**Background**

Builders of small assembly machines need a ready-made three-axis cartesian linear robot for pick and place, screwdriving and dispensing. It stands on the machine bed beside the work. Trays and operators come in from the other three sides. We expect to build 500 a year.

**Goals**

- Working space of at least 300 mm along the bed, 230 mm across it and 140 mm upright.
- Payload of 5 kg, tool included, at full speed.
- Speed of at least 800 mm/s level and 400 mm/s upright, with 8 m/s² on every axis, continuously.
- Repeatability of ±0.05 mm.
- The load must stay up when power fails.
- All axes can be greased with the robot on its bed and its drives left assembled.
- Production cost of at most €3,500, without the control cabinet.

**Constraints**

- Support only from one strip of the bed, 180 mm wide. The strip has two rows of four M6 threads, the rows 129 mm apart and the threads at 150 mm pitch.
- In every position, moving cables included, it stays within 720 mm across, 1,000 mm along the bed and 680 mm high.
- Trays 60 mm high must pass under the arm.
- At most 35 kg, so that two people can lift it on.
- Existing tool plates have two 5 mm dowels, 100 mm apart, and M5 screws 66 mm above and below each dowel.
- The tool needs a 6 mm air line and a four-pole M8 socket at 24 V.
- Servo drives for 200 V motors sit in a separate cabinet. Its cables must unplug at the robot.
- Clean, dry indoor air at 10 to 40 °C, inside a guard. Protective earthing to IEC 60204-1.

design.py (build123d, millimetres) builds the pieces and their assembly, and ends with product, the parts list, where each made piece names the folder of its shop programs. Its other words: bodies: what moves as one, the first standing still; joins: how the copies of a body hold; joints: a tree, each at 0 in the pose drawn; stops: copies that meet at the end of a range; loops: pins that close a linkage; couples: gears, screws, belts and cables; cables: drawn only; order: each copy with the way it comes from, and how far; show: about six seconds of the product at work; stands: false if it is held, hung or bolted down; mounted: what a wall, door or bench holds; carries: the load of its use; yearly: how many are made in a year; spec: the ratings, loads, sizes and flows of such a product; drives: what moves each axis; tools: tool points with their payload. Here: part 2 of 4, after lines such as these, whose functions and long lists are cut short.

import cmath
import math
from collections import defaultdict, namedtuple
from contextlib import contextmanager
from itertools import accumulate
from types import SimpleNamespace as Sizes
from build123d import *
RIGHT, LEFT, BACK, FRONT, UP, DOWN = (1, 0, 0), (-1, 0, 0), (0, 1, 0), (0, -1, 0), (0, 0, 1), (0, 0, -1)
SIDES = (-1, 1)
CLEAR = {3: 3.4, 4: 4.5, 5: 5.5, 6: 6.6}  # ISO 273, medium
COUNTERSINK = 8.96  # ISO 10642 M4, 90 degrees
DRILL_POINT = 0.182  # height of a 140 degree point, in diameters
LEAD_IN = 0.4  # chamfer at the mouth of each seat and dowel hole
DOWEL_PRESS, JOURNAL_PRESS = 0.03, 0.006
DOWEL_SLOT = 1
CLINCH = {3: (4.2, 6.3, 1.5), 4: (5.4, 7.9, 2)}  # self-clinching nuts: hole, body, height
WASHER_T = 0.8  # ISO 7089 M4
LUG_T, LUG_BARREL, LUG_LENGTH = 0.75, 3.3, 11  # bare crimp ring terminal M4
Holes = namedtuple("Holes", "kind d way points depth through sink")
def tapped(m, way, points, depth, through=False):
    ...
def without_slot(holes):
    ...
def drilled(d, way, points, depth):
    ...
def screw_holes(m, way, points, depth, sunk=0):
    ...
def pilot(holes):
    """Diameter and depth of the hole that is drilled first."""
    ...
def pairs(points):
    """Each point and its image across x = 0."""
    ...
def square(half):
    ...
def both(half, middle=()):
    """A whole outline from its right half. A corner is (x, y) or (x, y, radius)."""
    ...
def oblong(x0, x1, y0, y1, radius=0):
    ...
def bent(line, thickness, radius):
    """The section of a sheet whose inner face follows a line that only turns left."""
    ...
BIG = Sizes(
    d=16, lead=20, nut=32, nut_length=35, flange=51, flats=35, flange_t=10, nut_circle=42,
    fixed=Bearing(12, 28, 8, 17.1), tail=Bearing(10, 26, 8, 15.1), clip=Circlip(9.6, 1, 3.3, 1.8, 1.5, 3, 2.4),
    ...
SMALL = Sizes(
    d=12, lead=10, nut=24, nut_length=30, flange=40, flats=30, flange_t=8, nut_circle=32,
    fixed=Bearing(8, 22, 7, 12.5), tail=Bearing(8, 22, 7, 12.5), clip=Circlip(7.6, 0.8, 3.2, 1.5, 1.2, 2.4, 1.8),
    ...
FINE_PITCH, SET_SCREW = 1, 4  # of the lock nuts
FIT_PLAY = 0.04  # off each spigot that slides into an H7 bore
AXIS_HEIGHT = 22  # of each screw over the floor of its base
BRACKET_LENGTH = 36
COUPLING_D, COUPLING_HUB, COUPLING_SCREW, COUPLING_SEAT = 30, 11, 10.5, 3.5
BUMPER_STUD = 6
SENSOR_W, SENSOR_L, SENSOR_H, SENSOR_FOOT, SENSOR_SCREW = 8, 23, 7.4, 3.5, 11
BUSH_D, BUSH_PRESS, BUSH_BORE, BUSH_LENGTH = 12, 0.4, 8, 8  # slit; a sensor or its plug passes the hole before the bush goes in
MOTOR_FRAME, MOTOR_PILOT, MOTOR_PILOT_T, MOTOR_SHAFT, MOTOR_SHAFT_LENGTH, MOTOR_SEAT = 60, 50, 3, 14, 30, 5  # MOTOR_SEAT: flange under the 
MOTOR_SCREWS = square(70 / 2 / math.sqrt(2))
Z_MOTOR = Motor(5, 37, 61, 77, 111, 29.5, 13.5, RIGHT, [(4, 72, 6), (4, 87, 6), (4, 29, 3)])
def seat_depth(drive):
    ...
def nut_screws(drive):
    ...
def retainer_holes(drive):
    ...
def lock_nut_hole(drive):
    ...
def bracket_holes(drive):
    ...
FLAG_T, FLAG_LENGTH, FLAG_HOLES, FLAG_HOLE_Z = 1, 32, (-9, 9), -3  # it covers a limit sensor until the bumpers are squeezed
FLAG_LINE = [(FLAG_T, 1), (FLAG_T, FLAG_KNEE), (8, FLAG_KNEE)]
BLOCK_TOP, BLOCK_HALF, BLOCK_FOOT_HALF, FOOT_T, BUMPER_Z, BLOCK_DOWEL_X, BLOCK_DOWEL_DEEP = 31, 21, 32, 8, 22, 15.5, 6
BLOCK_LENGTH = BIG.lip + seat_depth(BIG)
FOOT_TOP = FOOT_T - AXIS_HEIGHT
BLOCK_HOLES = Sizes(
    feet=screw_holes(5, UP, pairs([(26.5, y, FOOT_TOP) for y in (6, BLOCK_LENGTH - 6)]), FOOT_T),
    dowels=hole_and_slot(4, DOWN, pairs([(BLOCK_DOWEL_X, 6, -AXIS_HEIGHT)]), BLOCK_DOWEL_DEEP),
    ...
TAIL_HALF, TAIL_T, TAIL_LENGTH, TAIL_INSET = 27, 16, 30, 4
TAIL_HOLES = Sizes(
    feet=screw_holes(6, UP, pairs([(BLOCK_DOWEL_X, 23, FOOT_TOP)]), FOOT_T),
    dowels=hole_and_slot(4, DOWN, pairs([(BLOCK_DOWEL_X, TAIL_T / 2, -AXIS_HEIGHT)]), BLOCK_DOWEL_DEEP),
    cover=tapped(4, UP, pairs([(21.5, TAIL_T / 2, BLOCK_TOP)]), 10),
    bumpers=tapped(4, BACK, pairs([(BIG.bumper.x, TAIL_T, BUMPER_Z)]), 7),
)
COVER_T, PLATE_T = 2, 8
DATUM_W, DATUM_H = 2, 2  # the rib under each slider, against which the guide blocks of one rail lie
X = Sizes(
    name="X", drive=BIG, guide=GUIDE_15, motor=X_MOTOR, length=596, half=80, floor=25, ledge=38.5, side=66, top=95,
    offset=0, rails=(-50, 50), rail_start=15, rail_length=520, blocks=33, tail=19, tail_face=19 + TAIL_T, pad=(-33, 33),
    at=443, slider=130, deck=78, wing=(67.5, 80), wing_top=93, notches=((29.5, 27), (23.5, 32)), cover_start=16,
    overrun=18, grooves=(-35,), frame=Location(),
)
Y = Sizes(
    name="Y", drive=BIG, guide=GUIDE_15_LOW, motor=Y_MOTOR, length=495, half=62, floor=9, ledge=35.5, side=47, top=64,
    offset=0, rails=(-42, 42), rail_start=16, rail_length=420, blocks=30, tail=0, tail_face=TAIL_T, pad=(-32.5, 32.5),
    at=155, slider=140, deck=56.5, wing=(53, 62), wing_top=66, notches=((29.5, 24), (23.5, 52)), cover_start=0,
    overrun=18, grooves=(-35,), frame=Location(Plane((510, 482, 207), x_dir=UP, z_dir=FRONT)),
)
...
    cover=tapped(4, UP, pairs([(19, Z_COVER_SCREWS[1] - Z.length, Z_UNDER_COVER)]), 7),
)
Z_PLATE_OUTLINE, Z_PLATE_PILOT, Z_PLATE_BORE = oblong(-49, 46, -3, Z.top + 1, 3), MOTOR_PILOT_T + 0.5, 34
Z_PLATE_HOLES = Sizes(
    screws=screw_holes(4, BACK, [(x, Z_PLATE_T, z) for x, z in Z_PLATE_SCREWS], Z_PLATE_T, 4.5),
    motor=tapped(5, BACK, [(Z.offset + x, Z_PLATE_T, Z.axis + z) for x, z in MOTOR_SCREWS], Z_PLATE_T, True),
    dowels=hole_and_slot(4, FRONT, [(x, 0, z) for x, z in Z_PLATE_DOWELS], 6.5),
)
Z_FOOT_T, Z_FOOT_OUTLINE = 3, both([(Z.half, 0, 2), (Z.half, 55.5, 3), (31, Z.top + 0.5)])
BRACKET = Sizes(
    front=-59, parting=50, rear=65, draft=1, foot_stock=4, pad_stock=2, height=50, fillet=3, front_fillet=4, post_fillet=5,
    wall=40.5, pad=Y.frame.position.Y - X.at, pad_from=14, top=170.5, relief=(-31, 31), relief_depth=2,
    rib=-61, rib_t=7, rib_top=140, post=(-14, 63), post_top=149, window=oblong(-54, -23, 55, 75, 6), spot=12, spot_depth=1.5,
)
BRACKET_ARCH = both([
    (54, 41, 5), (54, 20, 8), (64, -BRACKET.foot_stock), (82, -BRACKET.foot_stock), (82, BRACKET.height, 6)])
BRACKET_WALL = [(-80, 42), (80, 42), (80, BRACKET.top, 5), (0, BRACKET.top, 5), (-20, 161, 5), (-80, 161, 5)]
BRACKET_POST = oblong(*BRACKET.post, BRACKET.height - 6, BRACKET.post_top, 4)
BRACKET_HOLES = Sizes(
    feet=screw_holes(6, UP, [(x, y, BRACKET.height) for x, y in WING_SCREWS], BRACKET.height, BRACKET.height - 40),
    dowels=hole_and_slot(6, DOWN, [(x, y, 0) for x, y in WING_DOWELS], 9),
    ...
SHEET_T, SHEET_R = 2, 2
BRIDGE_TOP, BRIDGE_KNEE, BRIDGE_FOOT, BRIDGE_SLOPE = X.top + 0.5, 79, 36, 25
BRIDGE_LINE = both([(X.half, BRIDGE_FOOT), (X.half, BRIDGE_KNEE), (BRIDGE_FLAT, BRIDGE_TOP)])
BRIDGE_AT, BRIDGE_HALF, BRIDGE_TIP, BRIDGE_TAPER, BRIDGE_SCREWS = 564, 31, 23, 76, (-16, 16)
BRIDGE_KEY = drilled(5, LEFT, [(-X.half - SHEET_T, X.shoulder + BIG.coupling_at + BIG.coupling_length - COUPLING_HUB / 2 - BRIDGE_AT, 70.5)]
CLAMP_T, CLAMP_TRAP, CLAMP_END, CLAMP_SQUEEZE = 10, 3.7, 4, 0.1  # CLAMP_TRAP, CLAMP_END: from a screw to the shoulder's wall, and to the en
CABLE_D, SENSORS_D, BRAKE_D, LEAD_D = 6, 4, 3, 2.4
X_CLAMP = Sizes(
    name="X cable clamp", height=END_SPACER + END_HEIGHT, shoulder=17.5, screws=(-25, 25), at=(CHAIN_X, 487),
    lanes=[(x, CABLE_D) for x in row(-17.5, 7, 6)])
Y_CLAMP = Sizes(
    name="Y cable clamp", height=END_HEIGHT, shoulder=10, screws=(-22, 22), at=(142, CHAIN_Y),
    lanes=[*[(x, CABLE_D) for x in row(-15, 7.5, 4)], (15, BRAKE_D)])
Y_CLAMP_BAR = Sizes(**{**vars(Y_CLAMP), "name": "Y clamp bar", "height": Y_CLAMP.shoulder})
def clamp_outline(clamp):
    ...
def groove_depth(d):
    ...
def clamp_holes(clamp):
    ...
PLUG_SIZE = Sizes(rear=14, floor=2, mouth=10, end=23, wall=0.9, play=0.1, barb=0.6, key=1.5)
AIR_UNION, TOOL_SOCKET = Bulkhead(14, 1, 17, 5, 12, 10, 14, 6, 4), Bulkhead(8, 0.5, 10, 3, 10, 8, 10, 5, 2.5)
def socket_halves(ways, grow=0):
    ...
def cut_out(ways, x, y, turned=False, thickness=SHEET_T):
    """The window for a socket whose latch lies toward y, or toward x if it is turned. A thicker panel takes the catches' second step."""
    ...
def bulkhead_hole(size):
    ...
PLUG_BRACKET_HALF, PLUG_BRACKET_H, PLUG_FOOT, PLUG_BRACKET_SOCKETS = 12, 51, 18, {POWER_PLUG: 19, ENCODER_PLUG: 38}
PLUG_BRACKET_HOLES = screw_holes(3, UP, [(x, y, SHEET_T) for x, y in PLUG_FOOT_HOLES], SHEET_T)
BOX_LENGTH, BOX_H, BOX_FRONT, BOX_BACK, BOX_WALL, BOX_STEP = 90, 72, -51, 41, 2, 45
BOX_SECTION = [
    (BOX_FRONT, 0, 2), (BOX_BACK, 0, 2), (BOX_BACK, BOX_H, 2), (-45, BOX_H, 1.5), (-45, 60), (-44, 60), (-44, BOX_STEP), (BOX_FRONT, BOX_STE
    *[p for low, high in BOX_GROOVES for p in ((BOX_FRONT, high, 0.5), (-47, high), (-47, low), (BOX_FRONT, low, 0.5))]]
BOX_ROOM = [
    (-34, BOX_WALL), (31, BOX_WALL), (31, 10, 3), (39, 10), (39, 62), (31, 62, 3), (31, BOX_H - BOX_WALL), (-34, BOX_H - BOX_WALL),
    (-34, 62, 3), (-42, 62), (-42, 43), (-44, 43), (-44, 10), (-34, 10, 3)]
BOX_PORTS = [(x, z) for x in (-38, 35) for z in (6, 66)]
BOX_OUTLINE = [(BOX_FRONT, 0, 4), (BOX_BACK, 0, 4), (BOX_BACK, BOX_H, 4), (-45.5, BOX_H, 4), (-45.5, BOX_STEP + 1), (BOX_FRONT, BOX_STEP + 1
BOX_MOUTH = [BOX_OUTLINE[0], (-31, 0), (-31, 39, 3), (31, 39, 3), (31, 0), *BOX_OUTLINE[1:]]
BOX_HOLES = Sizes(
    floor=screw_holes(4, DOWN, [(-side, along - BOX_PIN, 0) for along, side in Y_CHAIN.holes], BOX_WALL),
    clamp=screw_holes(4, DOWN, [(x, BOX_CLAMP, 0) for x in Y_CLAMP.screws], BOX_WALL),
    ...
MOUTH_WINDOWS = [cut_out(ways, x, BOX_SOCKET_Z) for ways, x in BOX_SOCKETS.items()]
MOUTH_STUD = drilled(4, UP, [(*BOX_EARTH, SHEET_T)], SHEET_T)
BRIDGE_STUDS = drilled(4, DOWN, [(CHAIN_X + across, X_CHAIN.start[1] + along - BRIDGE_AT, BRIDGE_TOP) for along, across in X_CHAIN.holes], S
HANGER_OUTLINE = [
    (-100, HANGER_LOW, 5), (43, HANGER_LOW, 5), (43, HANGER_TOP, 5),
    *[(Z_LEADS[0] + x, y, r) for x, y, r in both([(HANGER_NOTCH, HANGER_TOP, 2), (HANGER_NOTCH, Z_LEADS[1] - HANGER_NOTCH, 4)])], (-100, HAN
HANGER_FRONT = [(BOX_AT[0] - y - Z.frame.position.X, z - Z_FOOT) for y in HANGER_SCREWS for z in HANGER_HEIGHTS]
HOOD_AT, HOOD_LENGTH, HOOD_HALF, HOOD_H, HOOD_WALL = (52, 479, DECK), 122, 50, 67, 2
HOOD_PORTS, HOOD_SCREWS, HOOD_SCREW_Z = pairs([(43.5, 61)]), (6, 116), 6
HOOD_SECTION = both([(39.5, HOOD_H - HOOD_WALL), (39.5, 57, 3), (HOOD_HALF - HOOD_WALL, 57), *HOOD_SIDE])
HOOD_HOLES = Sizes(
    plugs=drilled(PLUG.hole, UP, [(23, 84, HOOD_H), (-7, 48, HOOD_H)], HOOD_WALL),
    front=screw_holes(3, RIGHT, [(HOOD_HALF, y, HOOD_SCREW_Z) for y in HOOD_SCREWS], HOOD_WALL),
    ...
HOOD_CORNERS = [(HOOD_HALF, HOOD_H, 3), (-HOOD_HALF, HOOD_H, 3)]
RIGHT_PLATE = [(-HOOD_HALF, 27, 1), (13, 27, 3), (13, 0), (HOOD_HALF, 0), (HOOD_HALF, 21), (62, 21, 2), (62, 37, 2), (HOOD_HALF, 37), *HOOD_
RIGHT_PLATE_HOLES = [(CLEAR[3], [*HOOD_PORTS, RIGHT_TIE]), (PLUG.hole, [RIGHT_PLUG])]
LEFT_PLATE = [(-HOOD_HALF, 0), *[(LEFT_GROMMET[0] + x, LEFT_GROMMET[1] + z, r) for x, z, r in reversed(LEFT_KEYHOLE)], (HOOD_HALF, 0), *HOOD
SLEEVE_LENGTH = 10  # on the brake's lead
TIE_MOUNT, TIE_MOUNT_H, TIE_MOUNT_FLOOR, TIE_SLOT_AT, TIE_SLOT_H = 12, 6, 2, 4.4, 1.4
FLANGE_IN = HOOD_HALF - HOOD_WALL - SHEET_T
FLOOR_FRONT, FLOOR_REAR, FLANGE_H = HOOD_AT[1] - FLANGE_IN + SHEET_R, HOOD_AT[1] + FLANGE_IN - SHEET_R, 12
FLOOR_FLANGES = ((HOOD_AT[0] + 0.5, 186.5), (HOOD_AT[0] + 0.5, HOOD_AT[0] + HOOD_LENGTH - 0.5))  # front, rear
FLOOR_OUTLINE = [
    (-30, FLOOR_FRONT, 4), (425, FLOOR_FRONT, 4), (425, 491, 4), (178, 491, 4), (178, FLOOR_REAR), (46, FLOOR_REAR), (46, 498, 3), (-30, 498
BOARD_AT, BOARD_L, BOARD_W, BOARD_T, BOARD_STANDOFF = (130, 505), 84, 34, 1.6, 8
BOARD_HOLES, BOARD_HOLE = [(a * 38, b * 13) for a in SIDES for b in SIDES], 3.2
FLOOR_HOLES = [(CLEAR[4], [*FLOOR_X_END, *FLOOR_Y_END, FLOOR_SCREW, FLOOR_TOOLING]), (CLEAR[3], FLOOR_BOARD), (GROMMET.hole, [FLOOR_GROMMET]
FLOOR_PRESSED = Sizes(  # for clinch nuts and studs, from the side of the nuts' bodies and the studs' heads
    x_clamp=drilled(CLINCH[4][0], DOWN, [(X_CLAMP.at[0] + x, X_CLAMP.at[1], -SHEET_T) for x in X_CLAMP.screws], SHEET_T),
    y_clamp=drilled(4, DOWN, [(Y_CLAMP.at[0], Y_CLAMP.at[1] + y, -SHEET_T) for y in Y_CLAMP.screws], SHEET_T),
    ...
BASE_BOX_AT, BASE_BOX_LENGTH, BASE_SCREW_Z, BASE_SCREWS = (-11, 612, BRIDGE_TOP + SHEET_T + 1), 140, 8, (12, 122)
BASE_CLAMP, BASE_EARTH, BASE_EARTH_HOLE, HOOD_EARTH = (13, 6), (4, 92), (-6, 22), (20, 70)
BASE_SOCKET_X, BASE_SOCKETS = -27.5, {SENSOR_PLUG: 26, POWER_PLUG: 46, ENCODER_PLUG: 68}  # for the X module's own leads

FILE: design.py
SOCKETS, PANEL_AIR, PANEL_SCREWS = pairs([(30, 33)]), (0, 55), pairs([(24, BASE_SCREW_Z)])  # power and signals, a finger's room apart
SOCKET_HOLE, SOCKET_FLANGE, SOCKET_FLANGE_T, SOCKET_BACK, SOCKET_SCREWS = 28.6, 33.3, 2.4, 12, square(13.5)  # MIL-C-26482, shell 18
PANEL_OUTLINE = [(-HOOD_HALF, 0, 2), (HOOD_HALF, 0, 2), *HOOD_CORNERS]
PANEL_HOLES = [
    (CLEAR[3], HOOD_PORTS + PANEL_SCREWS + [(x + a, y + b) for x, y in SOCKETS for a, b in SOCKET_SCREWS]), (SOCKET_HOLE, SOCKETS),
    (bulkhead_hole(AIR_UNION), [PANEL_AIR])]
FRONT_PLATE = [PANEL_OUTLINE[0], *[(BASE_CLAMP[0] + x, z, r) for x, z, r in reversed(both([(22, 0, 0), (22, 28, 3)]))], *PANEL_OUTLINE[1:]]
SOCKET_HOOD_HOLES = Sizes(
    right=screw_holes(3, RIGHT, [(HOOD_HALF, y, BASE_SCREW_Z) for y in BASE_SCREWS], HOOD_WALL),
    left=screw_holes(3, LEFT, [(-HOOD_HALF, y, BASE_SCREW_Z) for y in BASE_SCREWS], HOOD_WALL),
    front=tapped(3, FRONT, [(x, 0, z) for x, z in HOOD_PORTS], 7),
    rear=tapped(3, BACK, [(x, BASE_BOX_LENGTH, z) for x, z in HOOD_PORTS], 7),
    earth=drilled(4, UP, [(*HOOD_EARTH, HOOD_H)], HOOD_WALL),
)
# The shelf's leg stands astride the motor; SHELF_BACK is its inner face
SHELF_T, SHELF_HALF, SHELF_FLANGE_H, SHELF_LIP_HALF = 3, 50, 14, 36
SHELF_BACK, SHELF_FOOT, SHELF_MIDDLE = X.motor_face + SHELF_T - BASE_BOX_AT[1], 55 - BASE_BOX_AT[2], -BASE_BOX_AT[0]
SHELF_GAP = (MOTOR_FRAME / 2 + 2, X.axis + MOTOR_FRAME / 2 + 2 - BASE_BOX_AT[2])
SHELF_LEG = [(*SHELF_GAP, 4), (SHELF_GAP[0], SHELF_FOOT, 4), (SHELF_HALF, SHELF_FOOT, 4)]
SHELF_SIDE, SHELF_END = HOOD_HALF - HOOD_WALL - SHELF_T, BASE_BOX_LENGTH - SHELF_T  # the inner faces of its flanges
SHELF_FLANGES = (SHELF_BACK + SHELF_T + 6, SHELF_END - SHELF_T - 4)
SHELF_WINDOWS = [cut_out(ways, BASE_SOCKET_X, y, True, SHELF_T) for ways, y in BASE_SOCKETS.items()]
SHELF_HOLES = Sizes(
    leg=screw_holes(4, BACK, [(SHELF_MIDDLE + x, SHELF_BACK, z - BASE_BOX_AT[2]) for x, z in SHELF_SCREWS], SHELF_T),
    lead=drilled(BUSH_D, UP, [(*BASE_EARTH_HOLE, 0)], SHELF_T),
    clamp=tapped(4, UP, [(BASE_CLAMP[0] + x, BASE_CLAMP[1], 0) for x in X_CLAMP.screws], SHELF_T, True),
    earth=drilled(4, DOWN, [(*BASE_EARTH, -SHELF_T)], SHELF_T),
    right=tapped(3, RIGHT, [(SHELF_SIDE + SHELF_T, y, BASE_SCREW_Z) for y in BASE_SCREWS], SHELF_T, True),
    left=tapped(3, LEFT, [(-SHELF_SIDE - SHELF_T, y, BASE_SCREW_Z) for y in BASE_SCREWS], SHELF_T, True),
    panel=tapped(3, BACK, [(x, BASE_BOX_LENGTH, z) for x, z in PANEL_SCREWS], SHELF_T, True),
)

# ---------------------------------------------------------------- features that many pieces share


def corners(points):
    """Each corner of an outline as one point, or as the start, middle and end of its rounding."""
    for before, point, after in zip([points[-1], *points], points, [*points[1:], points[0]]):
        at, radius = Vector(*point[:2]), point[2] if len(point) > 2 else 0
        if not radius:
            yield [at]
            continue
        come, go = ((Vector(*p[:2]) - at).normalized() for p in (before, after))
        half = math.acos(come.dot(go)) / 2
        back = radius / math.tan(half)
        yield [at + come * back, at + (come + go).normalized() * (radius / math.sin(half) - radius), at + go * back]


def outline(points):
    bends = list(corners(points))
    with BuildSketch() as shape:
        with BuildLine():
            for this, following in zip(bends, [*bends[1:], bends[0]]):
                if len(this) == 3:
                    ThreePointArc(*this)
                if (following[0] - this[-1]).length > 1e-6:
                    Line(this[-1], following[0])
        make_face()
    return shape.sketch


def across(y):
    """The plane of a module's section at y."""
    return Plane.XZ.offset(-y)


def prism(points, start, end, voids=(), taper=0, mode=Mode.ADD):
    """Extrudes a section along y."""
    with BuildSketch(across(start), mode=Mode.PRIVATE) as section:
        add(outline(points))
        for void in voids:
            add(outline(void), mode=Mode.SUBTRACT)
    extrude(section.sketch, amount=start - end, taper=taper, mode=mode)


def slab(points, low, high, holes=(), mode=Mode.ADD):
    """Extrudes a plan along z. holes: (diameter, places)."""
    with BuildSketch(Plane.XY.offset(low), mode=Mode.PRIVATE) as plan:
        add(outline(points))
        for d, places in holes:
            with Locations(*places):
                Circle(d / 2, mode=Mode.SUBTRACT)
    extrude(plan.sketch, amount=high - low, mode=mode)


def turned(points, axis=Axis.Z):
    """A body of revolution from (radius, height) corners."""
    with BuildPart() as body:
        with BuildSketch(Plane.XZ if axis == Axis.Z else Plane.XY):
            add(outline(points))
        revolve(axis=axis)
    return body.part


def facing(point, way, x_dir=None):
    return Location(Plane(tuple(point), x_dir=x_dir, z_dir=way))


def dowel_slot(holes):
    """Cuts the slot of a pair, with its lead-in."""
    hole, slot = map(Vector, holes.points)
    for width, depth, taper in ((holes.d, holes.depth, 0), (holes.d + 2 * LEAD_IN, LEAD_IN, 45)):
        with BuildSketch(Plane(slot, x_dir=slot - hole, z_dir=holes.way), mode=Mode.PRIVATE) as mouth:
            SlotCenterToCenter(DOWEL_SLOT, width)
        extrude(mouth.sketch, amount=-depth, taper=taper, mode=Mode.SUBTRACT)


def drill(*groups):
    """Cuts groups of holes, with their counterbores, lead-ins and drill points."""
    for holes in groups:
        if holes.kind == "slot":
            dowel_slot(holes)
            holes = without_slot(holes)
        r, (core, deep) = holes.d / 2, pilot(holes)
        if holes.sink:
            mouth = [(holes.sink[0] / 2, 0), (holes.sink[0] / 2, -holes.sink[1]), (r, -holes.sink[1])]
        else:
            chamfer_w = {"ream": LEAD_IN, "countersink": COUNTERSINK / 2 - r}.get(holes.kind)
            mouth = [(r + chamfer_w, 0), (r, -chamfer_w)] if chamfer_w else [(r, 0)]
        if holes.through:
            floor = [(r, -holes.depth - 1), (0, -holes.depth - 1)]
        else:
            floor = [(r, -holes.depth), (core / 2, -holes.depth), (core / 2, -deep), (0, -deep - DRILL_POINT * core)]
        cutter = turned([(0, 0), *mouth, *floor])
        with Locations(*[facing(p, holes.way) for p in holes.points]):
            add(cutter, mode=Mode.SUBTRACT)


def bore(point, way, d, depth, on=None):
    """Cuts an H7 seat with its lead-in. on: diameter and depth of a smaller bore that goes on from its floor."""
    further = [(on[0] / 2, -depth), (on[0] / 2, -on[1]), (0, -on[1])] if on else [(0, -depth)]
    cutter = turned([(0, 0), (d / 2 + LEAD_IN, 0), (d / 2, -LEAD_IN), (d / 2, -depth), *further])
    with Locations(facing(point, way)):
        add(cutter, mode=Mode.SUBTRACT)


def all_of(holes):
    return vars(holes).values()


def ring(bore_d, outside, start, end, edge=0.3):
    """The (radius, y) corners of a ring with broken edges."""
    a, b = bore_d / 2, outside / 2
    return [(a + edge, start), (b - edge, start), (b, start + edge), (b, end - edge), (b - edge, end), (a + edge, end), (a, end - edge), (a, start + edge)]


# ---------------------------------------------------------------- bases, covers and sliders


def module_base(m, section, voids, holes):
    with BuildPart() as base:
        prism(section, 0, m.length, voids)
        for low, high in rail_seats(m):
            prism(oblong(low, high, m.seat, m.ledge), 0, m.length, mode=Mode.SUBTRACT)
        prism(oblong(*m.pad, m.floor, m.raw_floor), 0, m.length, mode=Mode.SUBTRACT)
        drill(*all_of(holes))
    return base.part


def make_x_base():
    return module_base(X, X_SECTION, X_VOIDS, X_BASE_HOLES)


def make_y_base():
    return module_base(Y, Y_SECTION, Y_VOIDS, Y_BASE_HOLES)


def make_z_base():
    return module_base(Z, Z_SECTION, (), Z_BASE_HOLES)


def module_cover(section, start, end, holes):
    with BuildPart() as cover:
        prism(section, start, end)
        drill(*all_of(holes))
    return cover.part


def make_x_cover():
    return module_cover(X_COVER_SECTION, X.cover_start, X.length, X_COVER_HOLES)


def make_y_cover():
    return module_cover(Y_COVER_SECTION, Y.cover_start, Y.length, Y_COVER_HOLES)


def make_z_cover():
    return module_cover(Z_COVER_SECTION, Z.cover_start, Z_COVER_LENGTH, Z_COVER_HOLES)


NOTCH_R = 5.5


def end_notch(length, end, half, depth):
    """The outline of a notch, open past one end of a piece that lies about y = 0."""
    return oblong(-half, half, *sorted((end * (length / 2 - depth), end * (length / 2 + 2 * NOTCH_R))), NOTCH_R)


def slider_seats(m, section):
    """The milled underside from x to x, on either side of the datum rib."""
    return [(-section[0][0], m.datum - DATUM_W), (m.datum, section[0][0])]


def module_slider(m, section, holes):
    with BuildPart() as slider:
        prism(section, -m.slider / 2, m.slider / 2)
        for low, high in slider_seats(m, section):
            prism(oblong(low, high, m.under - DATUM_H, m.under), -m.slider / 2, m.slider / 2, mode=Mode.SUBTRACT)
        split(bisect_by=Plane.XY.offset(m.wing_top), keep=Keep.BOTTOM)
        for end, (half, depth) in zip(SIDES, m.notches):
            if depth:  # clears a block and its bumpers
                slab(end_notch(m.slider, end, half, depth), m.under - DATUM_H, m.wing_top, mode=Mode.SUBTRACT)
        drill(*all_of(holes))
        if m is Y:  # the outer counterbores run up the wings
            drill(drilled(holes.blocks.sink[0], UP, [(x, y, m.wing_top) for x, y, _ in holes.blocks.points if abs(x) > m.wing[0]], m.wing_top - m.deck))
    return slider.part


def make_x_slider():
    return module_slider(X, X_SLIDER_SECTION, X_SLIDER_HOLES)


def make_y_slider():
    return module_slider(Y, Y_SLIDER_SECTION, Y_SLIDER_HOLES)


def make_z_slider():
    return module_slider(Z, Z_SLIDER_SECTION, Z_SLIDER_HOLES)


def motor_plate(m, points, holes):
    with BuildPart() as plate:
        prism(points, 0, PLATE_T)
        bore((0, PLATE_T, m.axis), BACK, MOTOR_PILOT, PLATE_T)
        drill(*all_of(holes))
    return plate.part


def make_x_motor_plate():
    return motor_plate(X, X_PLATE_OUTLINE, X_PLATE_HOLES)


def make_y_motor_plate():
    return motor_plate(Y, Y_PLATE_OUTLINE, Y_PLATE_HOLES)


def make_z_motor_plate():
    with BuildPart() as plate:
        prism(Z_PLATE_OUTLINE, 0, Z_PLATE_T)
        bore((Z.offset, Z_PLATE_T, Z.axis), BACK, MOTOR_PILOT, Z_PLATE_PILOT, (Z_PLATE_BORE, Z_PLATE_T))
        drill(*all_of(Z_PLATE_HOLES))
    return plate.part


# ---------------------------------------------------------------- screw supports


def make_bearing_block():
    with BuildPart() as block:
        prism(both([(BLOCK_FOOT_HALF, -AXIS_HEIGHT), (BLOCK_FOOT_HALF, FOOT_TOP), (BLOCK_HALF, FOOT_TOP), (BLOCK_HALF, BLOCK_TOP)]), 0, BLOCK_LENGTH)
        bore((0, BLOCK_LENGTH, 0), BACK, BIG.fixed.outside, seat_depth(BIG), (BIG.lip_bore, BLOCK_LENGTH))
        drill(*all_of(BLOCK_HOLES))
    return block.part


def make_tail_block():
    with BuildPart() as block:
        prism(oblong(-TAIL_HALF, TAIL_HALF, -AXIS_HEIGHT, BLOCK_TOP), 0, TAIL_T)
        prism(oblong(-TAIL_HALF, TAIL_HALF, -AXIS_HEIGHT, FOOT_TOP), TAIL_T, TAIL_LENGTH)
        bore((0, TAIL_T, 0), BACK, BIG.tail.outside, TAIL_T)
        drill(*all_of(TAIL_HOLES))
    return block.part


def make_z_bearing_block():
    with BuildPart() as block:
        prism(Z_BLOCK_OUTLINE, 0, Z_BLOCK_LENGTH)
        bore((Z.offset, Z_BLOCK_LENGTH, Z.axis), BACK, SMALL.fixed.outside, seat_depth(SMALL), (SMALL.lip_bore, Z_BLOCK_LENGTH))
        drill(*all_of(Z_BLOCK_HOLES))
    return block.part


def make_z_tail_block():
    with BuildPart() as block:
        prism(Z_BLOCK_OUTLINE, 0, Z.tail_face)
        bore((Z.offset, Z.tail_face, Z.axis), BACK, SMALL.tail.outside, Z.tail_face)
        drill(*all_of(Z_TAIL_HOLES))
    return block.part


def make_z_coupling_housing():
    with BuildPart() as housing:
        prism(Z_HOUSING_OUTLINE, 0, Z_HOUSING_LENGTH)
        bore((Z.offset, 0, Z.axis), FRONT, SMALL.retainer, Z_HOUSING_LENGTH)  # centres on the retainer
        bore((Z.offset, Z_HOUSING_LENGTH, Z.axis), BACK, SMALL.retainer, 1)
        slab(Z_WINDOW, Z_WINDOW_FLOOR, Z_UNDER_COVER, mode=Mode.SUBTRACT)
        drill(*all_of(Z_HOUSING_HOLES))
    return housing.part


def bracket_outline(drive):
    return oblong(-drive.bracket_half, drive.bracket_half, -drive.bracket_bottom, drive.bracket_top, 1)


def make_nut_bracket(drive=BIG):
    with BuildPart() as bracket:
        prism(bracket_outline(drive), -BRACKET_LENGTH / 2, BRACKET_LENGTH / 2)
        bore((0, -BRACKET_LENGTH / 2, 0), FRONT, drive.nut, BRACKET_LENGTH)
        drill(*all_of(bracket_holes(drive)))
    return bracket.part


def make_z_nut_bracket():
    return make_nut_bracket(SMALL)


def retainer_profile(drive):
    a, b, c = drive.retainer_bore / 2, (drive.fixed.outside - 0.1) / 2, (drive.retainer - FIT_PLAY) / 2
    return [(a, -drive.spigot), (b - 0.3, -drive.spigot), (b, 0.3 - drive.spigot), (b, 0), (c, 0), (c, drive.retainer_t - 0.4), (c - 0.4, drive.retainer_t), (a, drive.retainer_t)]

def make_retainer(drive=BIG):
    with BuildPart() as retainer:
        add(turned(retainer_profile(drive), Axis.Y))
        drill(retainer_holes(drive))
    return retainer.part


def make_z_retainer():
    return make_retainer(SMALL)


def collar_bore(drive):
    return drive.fixed.bore + 0.1


def make_collar(drive=BIG):
    return turned(ring(collar_bore(drive), drive.collar, 0, drive.collar_length), Axis.Y)


def make_z_collar():
    return make_collar(SMALL)


def make_lock_nut(drive=BIG):
    with BuildPart() as nut:
        add(turned(ring(drive.fixed.bore, drive.lock, 0, drive.lock_length), Axis.Y))
        Box(drive.lock_flats, 2 * drive.lock, drive.lock, mode=Mode.INTERSECT)
        drill(lock_nut_hole(drive))
    return nut.part


def make_z_lock_nut():
    return make_lock_nut(SMALL)


def flag_holes():
    return screw_holes(3, RIGHT, [(FLAG_T, y, FLAG_HOLE_Z) for y in FLAG_HOLES], FLAG_T)


def make_sensor_flag():
    with BuildPart() as flag:
        prism(bent(FLAG_LINE, FLAG_T, FLAG_T), -FLAG_LENGTH / 2, FLAG_LENGTH / 2)
        drill(flag_holes())
    return flag.part


# ---------------------------------------------------------------- end caps


def crown_radius(cap):
    return (cap.half**2 + cap.crown**2) / (2 * cap.crown)


def crown(cap, inset=0):
    """Crowns the face of a cap across its module."""
    with Locations((0, crown_radius(cap) - cap.depth, 50)):
        Cylinder(crown_radius(cap) - inset, 120, rotation=(0, 0, 90), mode=Mode.INTERSECT)


def grooves(cap):
    """The section of the grooves between a cap's ribs."""
    face, floor = -cap.depth - 0.1, cap.rib_depth - cap.depth
    with BuildSketch(Plane.YZ, mode=Mode.PRIVATE) as section:
        for z in cap.ribs:
            Polygon((face, z - cap.rib_w / 2), (floor, z - 0.6), (floor, z + 0.6), (face, z + cap.rib_w / 2), align=None)
    return section.sketch


def overhang(height, draft):
    """What lies behind a cap, under a face that reaches over its module; with that face's draft."""
    reach = 40
    with BuildPart() as under:
        with BuildSketch(Plane.YZ):
            Polygon((0, -reach), (reach, -reach), (reach, height + reach * math.tan(math.radians(draft))), (0, height), align=None)
        extrude(amount=X.half + reach, both=True)
    return under.part


def cap_notch(x, grow=0):
    half = X_CAP.notch_w / 2 + grow
    return [(x - half, -3), (x + half, -3), (x + half, X_CAP.notch_top + grow, half - 0.5), (x - half, X_CAP.notch_top + grow, half - 0.5)]


def core(points, start, end):
    """A drafted boss of the mould's core, rounded at its floor."""
    with BuildPart() as boss:
        prism(points, start, end, taper=CAP_DRAFT)
        fillet(boss.faces().sort_by(Axis.Y)[0].edges(), CAP_FILLET)
    return boss.part


def x_cap_room():
    """What the mould's core fills."""
    floor = X_CAP.crown + 2 - X_CAP.depth
    with BuildPart() as room:
        add(core(X_CAP.room, X.cover_start, floor))
        add(core(both([(X.half - CAP_WALL, CAP_WALL, 2.5), (X.half - CAP_WALL, X.side - 2, 2.5)]), 0, CAP_WALL - X_CAP.tray_depth))
        for side in SIDES:
            prism(cap_notch(side * X_WEB, 2.2), floor - 0.5, 0, taper=CAP_DRAFT, mode=Mode.SUBTRACT)
    return room.part


def make_x_cap():
    with BuildPart() as cap:
        prism(X_CAP.boss, X.cover_start, -X_CAP.depth, taper=CAP_DRAFT)
        add(overhang(X_CAP.step, X_CAP.lean), mode=Mode.SUBTRACT)
        crown(X_CAP)
        extrude(grooves(X_CAP), amount=X_CAP.half, both=True, mode=Mode.SUBTRACT)
        prism(X_CAP.tray, 0, -X_CAP.tray_depth, taper=CAP_DRAFT)
        add(x_cap_room(), mode=Mode.SUBTRACT)
        for side in SIDES:
            prism(cap_notch(side * X_WEB), -X_CAP.depth, -X_CAP.seat, taper=CAP_DRAFT, mode=Mode.SUBTRACT)
        drill(x_cap_holes())
    return cap.part


def x_cap_holes():
    return screw_holes(3, FRONT, [(x, -X_CAP.seat, z) for x, z in X_CAP_SCREWS], X_CAP.seat)


def y_cap_room():
    with BuildPart() as room:
        prism(Y_CAP.room, 0, -Y_CAP.depth, taper=CAP_DRAFT)
        crown(Y_CAP, CAP_WALL + 0.5)
        fillet(room.faces().sort_by(Axis.Y)[0].edges(), CAP_FILLET)
    return room.part


def y_cap_holes():
    top = Y.top + Y_CAP.tab_t
    return Holes("drill", CLEAR[4], UP, below(TAIL_HOLES.cover, Y.tail, top), Y_CAP.tab_t, True, (Y_CAP.head, Y_CAP.tab_t - Y_CAP.seat))


def y_cap_foot_hole():
    return screw_holes(3, FRONT, [(Y_CAP_SCREW[0], -Y_CAP.depth, Y_CAP_SCREW[1])], Y_CAP.depth, Y_CAP.depth - CAP_WALL)


def make_y_cap():
    with BuildPart() as cap:
        prism(Y_CAP.rim, 0, -Y_CAP.depth - 1, taper=CAP_DRAFT)
        crown(Y_CAP)
        middle = Axis((0, crown_radius(Y_CAP) - Y_CAP.depth, 0), UP)
        revolve(grooves(Y_CAP).rotate(middle, -10), middle, 20, mode=Mode.SUBTRACT)
        with BuildSketch(Plane.XY.offset(Y.top - 1)):  # the tab over the cover
            add(outline(Y_CAP.tab))
        extrude(amount=Y_CAP.tab_t + 1, taper=CAP_DRAFT)
        add(overhang(Y.top, Y_CAP.tab_draft), mode=Mode.SUBTRACT)
        add(y_cap_room(), mode=Mode.SUBTRACT)
        drill(y_cap_holes(), y_cap_foot_hole())
    return cap.part


def make_z_foot_plate():
    with BuildPart() as plate:
        slab(Z_FOOT_OUTLINE, 0, Z_FOOT_T, [(CLEAR[4], Z_PORTS)])
    return plate.part


# ---------------------------------------------------------------- between the modules


def bracket_casting():
    """As it leaves the sand. The flask parts at the back of the upright wall."""
    b = BRACKET
    with BuildPart() as arch:
        prism(BRACKET_ARCH, b.parting, b.front, taper=b.draft)
        prism(BRACKET_ARCH, b.parting, b.rear, taper=b.draft)
        prism(BRACKET_WALL, b.parting, b.wall, taper=b.draft)
        prism(BRACKET_POST, b.parting, b.rear, taper=2 * b.draft)
        fillet([arch.edges().sort_by_distance((x, (b.parting + b.rear) / 2, b.height))[0] for x in b.post], b.post_fillet)
        for y, x, radius in ((b.parting, b.rib, b.fillet), (b.wall, 0, b.front_fillet)):
            fillet(arch.edges().sort_by_distance((x, y, b.height))[0], radius)
    with BuildPart() as casting:
        prism(BRACKET_WALL, b.parting, b.wall, taper=b.draft)
        with BuildSketch(across(b.parting)):
            add(outline(oblong(b.rib - b.rib_t / 2, b.rib + b.rib_t / 2, b.height - 4, b.rib_top, 2)))
        with BuildSketch(across(b.rear - 2)):
            add(outline(oblong(b.rib - b.rib_t / 2 + 0.7, b.rib + b.rib_t / 2 - 0.7, b.height - 3.5, b.height + 12, 2)))
        loft()
        fillet(casting.faces().filter_by(lambda face: face.inner_wires())[0].inner_wires().edges(), b.fillet)
        for y, inset in ((b.wall, 0), (b.pad - b.pad_stock, 3)):  # the pad for the Y base, with sloping flanks
            with BuildSketch(across(y)):
                add(outline(oblong(b.pad_from + inset, 79 - inset, b.height + 5 + inset, b.top - 1 - inset, 6 - inset)))
        loft()
        add(arch.part)
    return casting.part


def make_xy_bracket():
    b = BRACKET
    with BuildPart() as bracket:
        add(bracket_casting())
        split(bisect_by=Plane.XY, keep=Keep.TOP)
        slab(oblong(-90, 90, *b.relief), 0, b.relief_depth, mode=Mode.SUBTRACT)
        prism(oblong(0, 90, b.height + 3, b.top), b.pad - b.pad_stock, b.pad, mode=Mode.SUBTRACT)
        prism(b.window, b.wall, b.parting, mode=Mode.SUBTRACT)  # for the Y motor's leads
        drill(*all_of(BRACKET_HOLES))
    return bracket.part


def make_adapter():
    with BuildPart() as adapter:
        slab(ADAPTER_OUTLINE, 0, ADAPTER_T)
        for low, high in ADAPTER_RELIEFS:
            prism(oblong(low, high, ADAPTER_T - ADAPTER_RELIEF, ADAPTER_T), -Y.slider / 2, Y.slider / 2, mode=Mode.SUBTRACT)
        slab(end_notch(Y.slider, -1, *ADAPTER_NOTCH), 0, ADAPTER_NOTCH_DEEP, mode=Mode.SUBTRACT)
        drill(*all_of(ADAPTER_HOLES))
    return adapter.part


# ---------------------------------------------------------------- chain carriers and boxes


def flat_sheet(points, thickness, holes=(), drilled_holes=(), windows=()):
    with BuildPart() as sheet:
        slab(points, 0, thickness, holes)
        for window in windows:
            slab(window, 0, thickness, mode=Mode.SUBTRACT)
        drill(*drilled_holes)
    return sheet.part


def bridge_holes(side):
    return screw_holes(4, (side, 0, 0), [(side * (X.half + SHEET_T), y, X_SLOTS[1]) for y in BRIDGE_SCREWS], SHEET_T)


def make_chain_bridge():
    with BuildPart() as bridge:
        prism(bent(BRIDGE_LINE, SHEET_T, SHEET_R), -BRIDGE_HALF, BRIDGE_HALF)
        with BuildSketch(Plane.YZ):
            add(outline(both([(BRIDGE_TIP, BRIDGE_FOOT, 4), (BRIDGE_HALF, BRIDGE_TAPER), (BRIDGE_HALF, 2 * BRIDGE_TOP)])))
        extrude(amount=2 * X.half, both=True, mode=Mode.INTERSECT)
        drill(BRIDGE_STUDS, *map(bridge_holes, SIDES), BRIDGE_KEY)
    return bridge.part


def fold(line, thickness, start, end):
    """Extrudes a bent section along x."""
    with BuildSketch(Plane.YZ.offset(start), mode=Mode.PRIVATE) as section:
        add(outline(bent(line, thickness, thickness)))
    extrude(section.sketch, amount=end - start)


def make_socket_shelf():
    t, half, front = SHELF_T, SHELF_SIDE - SHELF_T, SHELF_BACK + SHELF_T + 2
    with BuildPart() as shelf:
        fold([(front, -t), (SHELF_BACK, -t), (SHELF_BACK, SHELF_FOOT)], t, SHELF_MIDDLE - SHELF_HALF, SHELF_MIDDLE + SHELF_HALF)
        prism([(SHELF_MIDDLE + x, *rest) for x, *rest in both([*SHELF_LEG, (SHELF_HALF, t)])], SHELF_BACK - 2 * t, front, mode=Mode.INTERSECT)
        slab(oblong(-half, half, front, SHELF_END - t), -t, 0)
        prism(bent([(-SHELF_SIDE, SHELF_FLANGE_H), (-SHELF_SIDE, 0), (SHELF_SIDE, 0), (SHELF_SIDE, SHELF_FLANGE_H)], t, t), *SHELF_FLANGES)
        fold([(SHELF_END - 2 * t, 0), (SHELF_END, 0), (SHELF_END, SHELF_FLANGE_H)], t, -SHELF_LIP_HALF, SHELF_LIP_HALF)
        for window in SHELF_WINDOWS:
            slab(window, -t, 0, mode=Mode.SUBTRACT)
        drill(*all_of(SHELF_HOLES))
    return shelf.part


def make_plug_bracket():
    with BuildPart() as bracket:
        fold([(SHEET_T, PLUG_BRACKET_H), (SHEET_T, SHEET_T), (PLUG_FOOT, SHEET_T)], SHEET_T, -PLUG_BRACKET_HALF, PLUG_BRACKET_HALF)
        for ways, z in PLUG_BRACKET_SOCKETS.items():
            prism(cut_out(ways, 0, z, True), 0, SHEET_T, mode=Mode.SUBTRACT)
        drill(PLUG_BRACKET_HOLES)
    return bracket.part


def make_chain_tray():
    return flat_sheet(TRAY_OUTLINE, TRAY_T, [], [TRAY_HOLES])


def make_junction_floor():
    """Its top face lies on z = 0."""
    with BuildPart() as floor:
        slab(FLOOR_OUTLINE, -SHEET_T, 0, FLOOR_HOLES)
        front, rear = HOOD_AT[1] - FLANGE_IN, HOOD_AT[1] + FLANGE_IN
        lines = [(front, FLANGE_H), (front, 0), (front + 10, 0)], [(rear - 10, 0), (rear, 0), (rear, FLANGE_H)]
        for line, (start, end) in zip(lines, FLOOR_FLANGES):
            with BuildSketch(Plane.YZ.offset(start)):
                add(outline(bent(line, SHEET_T, SHEET_R)))
            extrude(amount=end - start)
        drill(*all_of(FLOOR_PRESSED), *[drilled(d, UP, [(x, y, 0) for x, y in places], SHEET_T) for d, places in FLOOR_HOLES])
    return floor.part


def make_junction_hood():
    return module_cover(HOOD_SECTION, 0, HOOD_LENGTH, HOOD_HOLES)


def make_junction_right_plate():
    return flat_sheet(RIGHT_PLATE, SHEET_T, RIGHT_PLATE_HOLES)


def make_junction_left_plate():
    return flat_sheet(LEFT_PLATE, SHEET_T, [(CLEAR[3], HOOD_PORTS)])


def make_junction_board():
    return flat_sheet(oblong(-BOARD_L / 2, BOARD_L / 2, -BOARD_W / 2, BOARD_W / 2), BOARD_T, [(BOARD_HOLE, BOARD_HOLES)])


def cable_clamp(clamp):
    """One half; its grooves lie in the face at z = 0."""
    with BuildPart() as half:
        slab(clamp_outline(clamp), 0, clamp.height)
        for x, d in clamp.lanes:
            with Locations((x, 0, groove_depth(d) - d / 2)):
                Cylinder(d / 2, CLAMP_T, rotation=(90, 0, 0), mode=Mode.SUBTRACT)
        if clamp.shoulder < clamp.height:
            for side, x in zip(SIDES, clamp.screws):
                slab(oblong(x - side * CLAMP_TRAP, x + side * CLAMP_END, -CLAMP_T, CLAMP_T), clamp.shoulder, clamp.height, mode=Mode.SUBTRACT)
        drill(clamp_holes(clamp))
    return half.part


def make_x_cable_clamp():
    return cable_clamp(X_CLAMP)


def make_y_cable_clamp():
    return cable_clamp(Y_CLAMP)


def make_y_clamp_bar():
    return cable_clamp(Y_CLAMP_BAR)


def make_cable_box():
    with BuildPart() as box:
        prism(BOX_SECTION, 0, BOX_LENGTH, [BOX_ROOM])
        drill(*all_of(BOX_HOLES))
    return box.part


def make_box_lid():
    return flat_sheet(BOX_OUTLINE, SHEET_T, [(CLEAR[3], BOX_PORTS)])


def make_box_mouth_plate():
    return flat_sheet(BOX_MOUTH, SHEET_T, [(CLEAR[3], BOX_PORTS)], [MOUTH_STUD], MOUTH_WINDOWS)


def make_socket_panel():
    return flat_sheet(PANEL_OUTLINE, SHEET_T, PANEL_HOLES)


def make_socket_hood():
    return module_cover(HOOD_SECTION, 0, BASE_BOX_LENGTH, SOCKET_HOOD_HOLES)


def make_socket_front_plate():
    return flat_sheet(FRONT_PLATE, SHEET_T, [(CLEAR[3], HOOD_PORTS)])


def hanger_holes():
    return [(CLEAR[4], HANGER_FRONT + [p[:2] for p in Z_BASE_HOLES.hanger.points])]


def make_box_hanger():
    return flat_sheet(HANGER_OUTLINE, HANGER_T, hanger_holes())


# ---------------------------------------------------------------- bought parts

SOCKET_HEADS = {3: (5.5, 2.5), 4: (7, 3), 5: (8.5, 4), 6: (10, 5)}  # ISO 4762: head, key
BUTTON_HEADS = {3: (5.7, 1.65, 2), 4: (7.6, 2.2, 2.5), 5: (9.5, 2.75, 3)}  # ISO 7380: head, height, key
LOW_HEADS = {5: (9, 1.5, 3)}  # extra low: head, height, key


def shank(m, length):
    return [(0, -length), (0.38 * m, -length), (m / 2, 0.12 * m - length), (m / 2, 0)]


def hexagon(flats, low, high, mode=Mode.ADD):
    with BuildSketch(Plane.XY.offset(low), mode=Mode.PRIVATE) as plan:
        RegularPolygon(flats / 2, 6, major_radius=False)
    extrude(plan.sketch, amount=high - low, mode=mode)


def make_screw(m, length):
    head, key = SOCKET_HEADS[m]
    with BuildPart() as screw:
        add(turned([*shank(m, length), (head / 2, 0), (head / 2, 0.9 * m), (0.45 * head, m), (0, m)]))
        hexagon(key, 0.45 * m, m, Mode.SUBTRACT)
    return screw.part


def make_button_screw(m, length):
    head, high, key = BUTTON_HEADS[m]
    with BuildPart() as screw:
        add(turned([*shank(m, length), (head / 2, 0), (head / 2, 0.15 * high), (0.45 * head, 0.4 * high), (0.34 * head, 0.78 * high), (0.22 * head, high), (0, high)]))
        hexagon(key, 0.3 * high, high, Mode.SUBTRACT)
    return screw.part


def make_low_head_screw(m, length):
    head, high, key = LOW_HEADS[m]
    with BuildPart() as screw:
        add(turned([*shank(m, length), (head / 2, 0), (head / 2, 0.8 * high), (0.45 * head, high), (0, high)]))
        hexagon(key, -0.5, high, Mode.SUBTRACT)
    return screw.part


def make_countersunk_screw(m, length):
    with BuildPart() as screw:
        add(turned([*shank(m, length)[:-1], (m / 2, (m - COUNTERSINK) / 2), (COUNTERSINK / 2, 0), (0, 0)]))
        hexagon(2.5, -1.5, 0, Mode.SUBTRACT)
    return screw.part


def make_set_screw():
    with BuildPart() as screw:
        add(turned([*shank(3, SET_SCREW), (0, 0)]))
        hexagon(1.5, -1.5, 0, Mode.SUBTRACT)
    return screw.part


def make_nut(m, flats, steel, high):
    """With a nylon insert."""
    with BuildPart() as nut:
        hexagon(flats, 0, steel)
        add(turned([(0, steel), (0.47 * flats, steel), (0.4 * flats, high), (0, high)]))
        Hole(m / 2)
    return nut.part


def make_clinch_nut(m):
    hole, body, high = CLINCH[m]
    return turned([(m / 2, -0.9), (hole / 2, -0.9), (hole / 2, 0), (body / 2, 0), (body / 2, high), (m / 2, high)])


def make_washer():
    return turned(oblong(4.3 / 2, 9 / 2, 0, WASHER_T))


def make_earth_lug():
    """Its wire leaves along +x."""
    with BuildPart() as lug:
        with BuildSketch():
            Circle(4)
            Rectangle(7, 2.8, align=(Align.MIN, Align.CENTER))
            Circle(4.3 / 2, mode=Mode.SUBTRACT)
        extrude(amount=LUG_T)
        with BuildSketch(Plane.YZ.offset(6.2)):
            with Locations((0, LUG_BARREL / 2)):
                Circle(LUG_BARREL / 2)
        extrude(amount=LUG_LENGTH - 6.2)
    return lug.part


def make_stud(m, length):
    return turned([(0, 0), (m / 2, 0), (m / 2, length - 0.12 * m), (0.38 * m, length), (0, length)])


def make_dowel(d, length):
    return turned([(0, 0), (0.4 * d, 0), (d / 2, 0.1 * d), (d / 2, length - 0.1 * d), (0.4 * d, length), (0, length)])


def make_spacer(length):
    return turned(ring(4.3, 8, 0, length, 0.2))


def make_cover_spacer():
    with BuildPart() as spacer:
        hexagon(7, 0, X_SPACER)
        add(turned([*shank(4, SPACER_THREAD), (0, 0)]))
        with Locations((0, 0, X_SPACER)):
            Hole(2, SPACER_THREAD + 1)
    return spacer.part


def make_standoff():
    with BuildPart() as standoff:
        hexagon(5.5, 0, BOARD_STANDOFF)
        Hole(1.5)
    return standoff.part


def make_slot_nut():
    """Its shoulders lie on z = 0, along x."""
    with BuildPart() as nut:
        with BuildSketch(Plane.YZ.offset(-4)):
            add(outline(both([(2.7, -3.7), (4, -2.4), (4, 0), (2.4, 0), (2.4, 0.8)])))
        extrude(amount=11.5)
        with Locations((5.9, 0, -3.5)):
            Sphere(1)
        Hole(2)
    return nut.part


def make_grommet(size, blind=False):
    """The panel lies from z = 0 down."""
    a, b, c = size.bore / 2, size.hole / 2, size.outside / 2
    skin = [(a, 0.8), (a - 2, 0.8), (a - 2, 1.8, 0.4), (0, 1.8), (0, 0), (a, 0)] if blind else []
    return turned([(a, -4, 0.4), (c, -4, 0.8), (c, -2), (b, -2), (b, 0), (c, 0), (c, 2, 1.4), (a, 2, 0.4), *skin])


def make_lead_bush():
    a, b = BUSH_BORE / 2, (BUSH_D + BUSH_PRESS) / 2
    return turned([(a, -BUSH_LENGTH), (b - 0.4, -BUSH_LENGTH), (b, 0.4 - BUSH_LENGTH), (b, 0), (b + 0.8, 0), (b + 0.8, 1, 0.5), (a, 1, 0.5)])


def make_tie_mount():
    with BuildPart() as mount:
        slab(oblong(-TIE_MOUNT / 2, TIE_MOUNT / 2, -TIE_MOUNT / 2, TIE_MOUNT / 2, 1), 0, TIE_MOUNT_H)
        with Locations((0, 0, TIE_MOUNT_H)):
            CounterBoreHole(CLEAR[3] / 2, 3.2, TIE_MOUNT_H - TIE_MOUNT_FLOOR)
        with Locations((0, 0, TIE_SLOT_AT)):
            Box(TIE_MOUNT, 4, TIE_SLOT_H, mode=Mode.SUBTRACT)
    return mount.part


def make_cable_tie():
    """Drawn shut round the cables of the Z motor."""
    with BuildPart() as tie:
        with BuildSketch():
            SlotOverall(15, 8)
            SlotOverall(13, 6, mode=Mode.SUBTRACT)
            with Locations((0, 5.2)):
                Rectangle(4.5, 3.5)
        extrude(amount=1.25, both=True)
    return tie.part


def make_lead_tie():
    """Drawn shut through its mount and round the leads of the Y sensors."""
    roof, top = TIE_SLOT_AT + TIE_SLOT_H / 2, TIE_MOUNT_H + 2 * LEAD_D
    loop = outline(both([(TIE_MOUNT / 2, roof), (TIE_MOUNT / 2, TIE_MOUNT_H), (1.7, top, LEAD_D / 2)]))
    with BuildPart() as tie:
        with BuildSketch(Plane.XZ):
            add(loop)
            offset(amount=1)
            add(loop, mode=Mode.SUBTRACT)
            with Locations((0, top + 2.2)):
                Rectangle(4.5, 3.5)
        extrude(amount=1.25, both=True)
    return tie.part


def make_lead_sleeve():
    return turned(ring(BRAKE_D, BRAKE_D + 1.2, 0, SLEEVE_LENGTH, 0.1))


def make_socket(pin, *rings):
    """rings: radius and count of its pins."""
    with BuildPart() as socket:
        slab(oblong(-SOCKET_FLANGE / 2, SOCKET_FLANGE / 2, -SOCKET_FLANGE / 2, SOCKET_FLANGE / 2, 3), 0, SOCKET_FLANGE_T, [(3.2, SOCKET_SCREWS)])
        add(turned([(0, -SOCKET_BACK), (13.5, -SOCKET_BACK), (13.5, 0), (14.2, 0), (14.2, 13.5), (12.5, 13.5), (12.5, 4), (0, 4)]))
        with Locations((0, 0, 9)):
            with PolarLocations(14.6, 3):  # bayonet pins
                Cylinder(1, 2, rotation=(0, 90, 0))
        with Locations((0, 12.5, 9)):  # keyway
            Box(3, 1.6, 10, mode=Mode.SUBTRACT)
        with Locations((0, 0, 7)):
            for radius, count in rings:
                with PolarLocations(radius, count):
                    Cylinder(pin / 2, 6)
    return socket.part


def keyed(ways, grow):
    """The outline of a plug, with one corner cut off for a key."""
    (a, b), key = socket_halves(ways, grow - PLUG_SIZE.wall), PLUG_SIZE.key
    return [(-a, -b), (a - key, -b), (a, key - b), (a, b), (-a, b)]


def make_lead_socket(ways):
    """The panel lies from z = 0 up, between a flange and two stepped catches; the plug comes from +z."""
    s, (a, b) = PLUG_SIZE, socket_halves(ways)
    with BuildPart() as socket:
        slab(oblong(-a, a, -b, b), -s.rear, s.mouth)
        slab(oblong(-a - 1.5, a + 1.5, -3, 3), -1.2, 0)
        prism(both([(a + s.barb, SHEET_T), (a + s.barb, SHELF_T), (a + 2 * s.barb, SHELF_T), (a + 2 * s.barb, SHELF_T + 1), (a, s.mouth - 1)]), -2, 2)
        slab(keyed(ways, 0), s.floor, s.mouth, mode=Mode.SUBTRACT)
        slab(oblong(-1.7, 1.7, 0, b), SHELF_T + 1.5, s.mouth - 2, mode=Mode.SUBTRACT)  # the latch drops in here
    return socket.part


def make_lead_plug(ways):
    s, (_, b) = PLUG_SIZE, socket_halves(ways)
    hook, arm = s.mouth - 2, b + s.play
    with BuildPart() as plug:
        slab(keyed(ways, -s.play), s.floor, s.end)
        with BuildSketch(Plane.YZ):  # the latch
            add(outline([
                (0, s.end - 3), (arm, s.end - 3), (arm, hook), (b - s.barb, hook), (b - s.barb, hook - 1), (arm, hook - 3), (arm + 1, hook - 3),
                (arm + 1, s.end), (0, s.end)]))
        extrude(amount=1.5, both=True)
    return plug.part


def make_bulkhead(size):
    """Its hexagon bears on z = 0."""
    r, bore = size.d / 2, size.bore / 2
    with BuildPart() as body:
        hexagon(size.flats, 0, size.head)
        add(turned([
            (0, -size.back), (r - 1, -size.back), (r - 1, -size.thread), (r, -size.thread), (r, size.head), (r - 1, size.head), (r - 1, size.nose), (0, size.nose)]))
        with Locations((0, 0, size.nose)):
            Hole(bore, size.nose - size.head)
        if size is AIR_UNION:
            Hole(bore - 1)
        else:
            with Locations((0, 0, size.head)):  # the insert, with its four contacts
                Cylinder(bore - 0.5, size.nose - size.head - 1, align=(Align.CENTER, Align.CENTER, Align.MIN))
            with Locations((0, 0, size.nose)):
                with PolarLocations(1.2, 4):
                    Hole(0.4, 5)
    return body.part

def make_bulkhead_nut(size):
    with BuildPart() as nut:
        hexagon(size.flats, 0, size.nut)
        Hole(size.d / 2)
    return nut.part


def make_bumper(b):
    return turned([*shank(4, BUMPER_STUD), (b.d / 2, 0), (b.d / 2, b.length, 1), (0, b.length)])


def make_sensor():
    """Its sensing face looks up, over the origin; the lead leaves toward +y."""
    half = SENSOR_W / 2
    with BuildPart() as sensor:
        slab(oblong(-half, half, -half, SENSOR_L - half), 0, SENSOR_FOOT, [(3.2, [(0, SENSOR_SCREW)])])
        slab(oblong(-half, half, -half, half), SENSOR_FOOT, SENSOR_H)
    return sensor.part


def rail_section(g, play=0):
    w, n, h = g.rail_w / 2 + play, g.waist / 2 + play, g.rail_h
    return both([(w, -play), (w, 0.45 * h), (n, 0.58 * h), (n, 0.68 * h), (w, 0.8 * h), (w, 0.95 * h + play), (w - 0.05 * h, h + play)])


def rail_screws(m):
    g = m.guide
    return Holes("drill", g.hole, UP, [(0, y, g.rail_h) for y in rail_holes(m)], g.rail_h, True, (g.head, g.sink))


def make_rail(m):
    with BuildPart() as rail:
        prism(rail_section(m.guide), 0, m.rail_length)
        drill(rail_screws(m))
    return rail.part


def guide_threads(g):
    return [(a * g.across / 2, b * g.along / 2) for a in SIDES for b in SIDES]


def make_guide_block(g):
    """Its grease nipple looks toward +y."""
    half, r = g.width / 2, g.screw / 2
    with BuildPart() as block:
        prism(both([(half, g.gap), (half, g.height - 0.5), (half - 0.5, g.height)]), -g.steel / 2, g.steel / 2)
        prism(oblong(0.5 - half, half - 0.5, g.gap, g.height - 1), -g.length / 2, g.length / 2)  # end caps and seals
        prism(rail_section(g, 0.15), -g.length / 2, g.length / 2, mode=Mode.SUBTRACT)
        with Locations(*[(x, y, g.height) for x, y in guide_threads(g)]):
            Hole(g.screw / 2, g.deep)
        with Locations(facing((0, g.length / 2, (g.rail_h + g.height) / 2), BACK)):
            add(turned([(0, 0), (r + 0.3, 0), (r + 0.3, r), (r - 0.6, r), (r - 0.6, 1.5 * r), (r, 2 * r), (r / 2, 3 * r), (0, 3 * r)]))
    return block.part


def make_ball_screw(m):
    """The shoulder at the fixed bearings lies on y = 0."""
    d, tail = m.drive, -m.thread
    r, journal, pin, groove = d.d / 2, d.fixed.bore / 2, d.tail.bore / 2, tail - d.tail.width
    end, tip, slot, seat, press = d.journal + d.end_length, groove - 3, d.clip.thick + 0.1, 2 * d.fixed.width, JOURNAL_PRESS / 2
    return turned([
        (0, tip), (pin - 0.5, tip), (pin, tip + 0.5), (pin, groove - slot), (d.clip.groove / 2, groove - slot), (d.clip.groove / 2, groove),
        (pin + press, groove), (pin + press, tail), (r - 0.8, tail), (r, tail + 0.8), (r, -0.8), (r - 0.8, 0), (journal + press, 0),
        (journal + press, seat), (journal, seat + 1), (journal, d.journal - 0.5), (journal - 0.5, d.journal),
        (d.end / 2, d.journal), (d.end / 2, end - 0.5), (d.end / 2 - 0.5, end), (0, end)], Axis.Y)


def ball_nut_holes(drive):
    return screw_holes(4, FRONT, [(x, -drive.flange_t, z) for x, z in nut_screws(drive)], drive.flange_t)


def make_ball_nut(drive):
    """The flange seats on y = 0."""
    a, b, c, t, end = drive.d / 2 + 0.2, (drive.nut - FIT_PLAY) / 2, drive.flange / 2, drive.flange_t, drive.nut_length
    with BuildPart() as nut:
        add(turned([(a, 1 - t), (a + 3, 1 - t), (a + 3, -t), (c, -t), (c, 0), (b, 0), (b, end - 0.8), (b - 0.8, end), (a, end)], Axis.Y))
        Box(drive.flange, 4 * end, drive.flats, mode=Mode.INTERSECT)
        drill(ball_nut_holes(drive))
        with Locations(facing((nipple_x(drive), -t, 0), FRONT)):
            Hole(3, 6.5)
    return nut.part


def nipple_x(drive):
    """On the side where a 15 mm coupler passes along the screw."""
    return drive.nut_circle / 2


def make_grease_nipple():
    with BuildPart() as nipple:
        add(turned([*shank(6, 5.5), (3, 3), (2.45, 4.4), (2.45, 5.8), (3.25, 6.8), (3.25, 7.9), (1.6, 10.5), (0, 10.5)]))
        hexagon(7, 0, 3)
    return nipple.part


def make_inner_ring(b):
    return turned(ring(b.bore, b.ring, 0, b.width, 0.2))


def make_outer_ring(b):
    """With its balls and seals."""
    a, c, w = b.ring / 2 + 0.05, b.outside / 2, b.width
    return turned([(a, 0.4), (c - 2.2, 0.4), (c - 2.2, 0), (c - 0.3, 0), (c, 0.3), (c, w - 0.3), (c - 0.3, w), (c - 2.2, w), (c - 2.2, w - 0.4), (a, w - 0.4)])


def make_circlip(c):
    inner, beside = c.groove / 2, (c.gap + c.wide) / 2
    with BuildPart() as clip:
        with BuildSketch():
            with Locations((0, 0.2 * c.back)):
                Circle(inner + 0.8 * c.back)
            with Locations((-beside, -0.6 * inner), (beside, -0.6 * inner)):
                Rectangle(c.wide, inner + c.lug, align=(Align.CENTER, Align.MAX))
            Circle(inner + c.lug, mode=Mode.INTERSECT)
            Circle(inner, mode=Mode.SUBTRACT)
            Rectangle(c.gap, inner + 2 * c.lug, align=(Align.CENTER, Align.MAX), mode=Mode.SUBTRACT)
            down = math.sqrt((inner + c.lug - c.hole) ** 2 - beside**2)
            with Locations((-beside, -down), (beside, -down)):
                Circle(c.hole / 2, mode=Mode.SUBTRACT)
        extrude(amount=c.thick)
    return clip.part


def coupling_screws(drive):
    return [(COUPLING_SCREW, y, COUPLING_SEAT) for y in (COUPLING_HUB / 2, drive.coupling_length - COUPLING_HUB / 2)]


def make_coupling(drive):
    """Two slit hubs and a disc pack; the screw's end goes in at y = 0."""
    r, hub, end = COUPLING_D / 2, COUPLING_HUB, drive.coupling_length
    a, b = drive.end / 2, MOTOR_SHAFT / 2
    with BuildPart() as coupling:
        add(turned([
            (a + 0.4, 0), (r - 0.5, 0), (r, 0.5), (r, hub), (r - 2, hub), (r - 2, hub + 2), (r, hub + 2), (r, end - hub - 2), (r - 2, end - hub - 2), (r - 2, end - hub),
            (r, end - hub), (r, end - 0.5), (r - 0.5, end), (b + 0.4, end), (b, end - 0.4), (b, end - hub), (b + 0.5, end - hub), (b + 0.5, hub), (a, hub), (a, 0.4)], Axis.Y))
        for x, y, z in coupling_screws(drive):
            with Locations((r / 2, y, 0)):
                Box(r, hub + 1, 1, mode=Mode.SUBTRACT)
            drill(screw_holes(3, UP, [(x, y, r)], r - 1, r - z), drilled(3, UP, [(x, y, 0)], r))
    return coupling.part


def motor_section(motor, inset=0):
    half, flat = motor.half - inset, motor.flat - inset
    return both([(flat, -half, 4), (half, -flat, 4), (half, flat, 4), (flat, half, 4)])


def motor_reliefs(motor, start, end):
    """The bore for the rotor, and the flutes for the screws' heads."""
    with Locations(facing((0, end, 0), BACK)):
        Hole(MOTOR_SHAFT / 2 + 0.05, end - start)
        with Locations(*MOTOR_SCREWS):
            Hole(5 if motor is Z_MOTOR else 4.75, end - max(start, MOTOR_SEAT))


def make_motor_front(motor):
    half = MOTOR_FRAME / 2
    with BuildPart() as front:
        prism(oblong(-half, half, -half, half, 6), 0, motor.flange)
        prism(motor_section(motor), motor.flange, motor.front + 3)
        add(stator_room(motor), mode=Mode.SUBTRACT)
        add(turned([(0, -MOTOR_PILOT_T), (MOTOR_PILOT / 2 - 0.5, -MOTOR_PILOT_T), ((MOTOR_PILOT - FIT_PLAY) / 2, 0.5 - MOTOR_PILOT_T), ((MOTOR_PILOT - FIT_PLAY) / 2, 0), (0, 0)], Axis.Y))
        motor_reliefs(motor, -MOTOR_PILOT_T, motor.front + 3)
        drill(screw_holes(5, FRONT, [(x, 0, z) for x, z in MOTOR_SCREWS], MOTOR_SEAT))
    return front.part
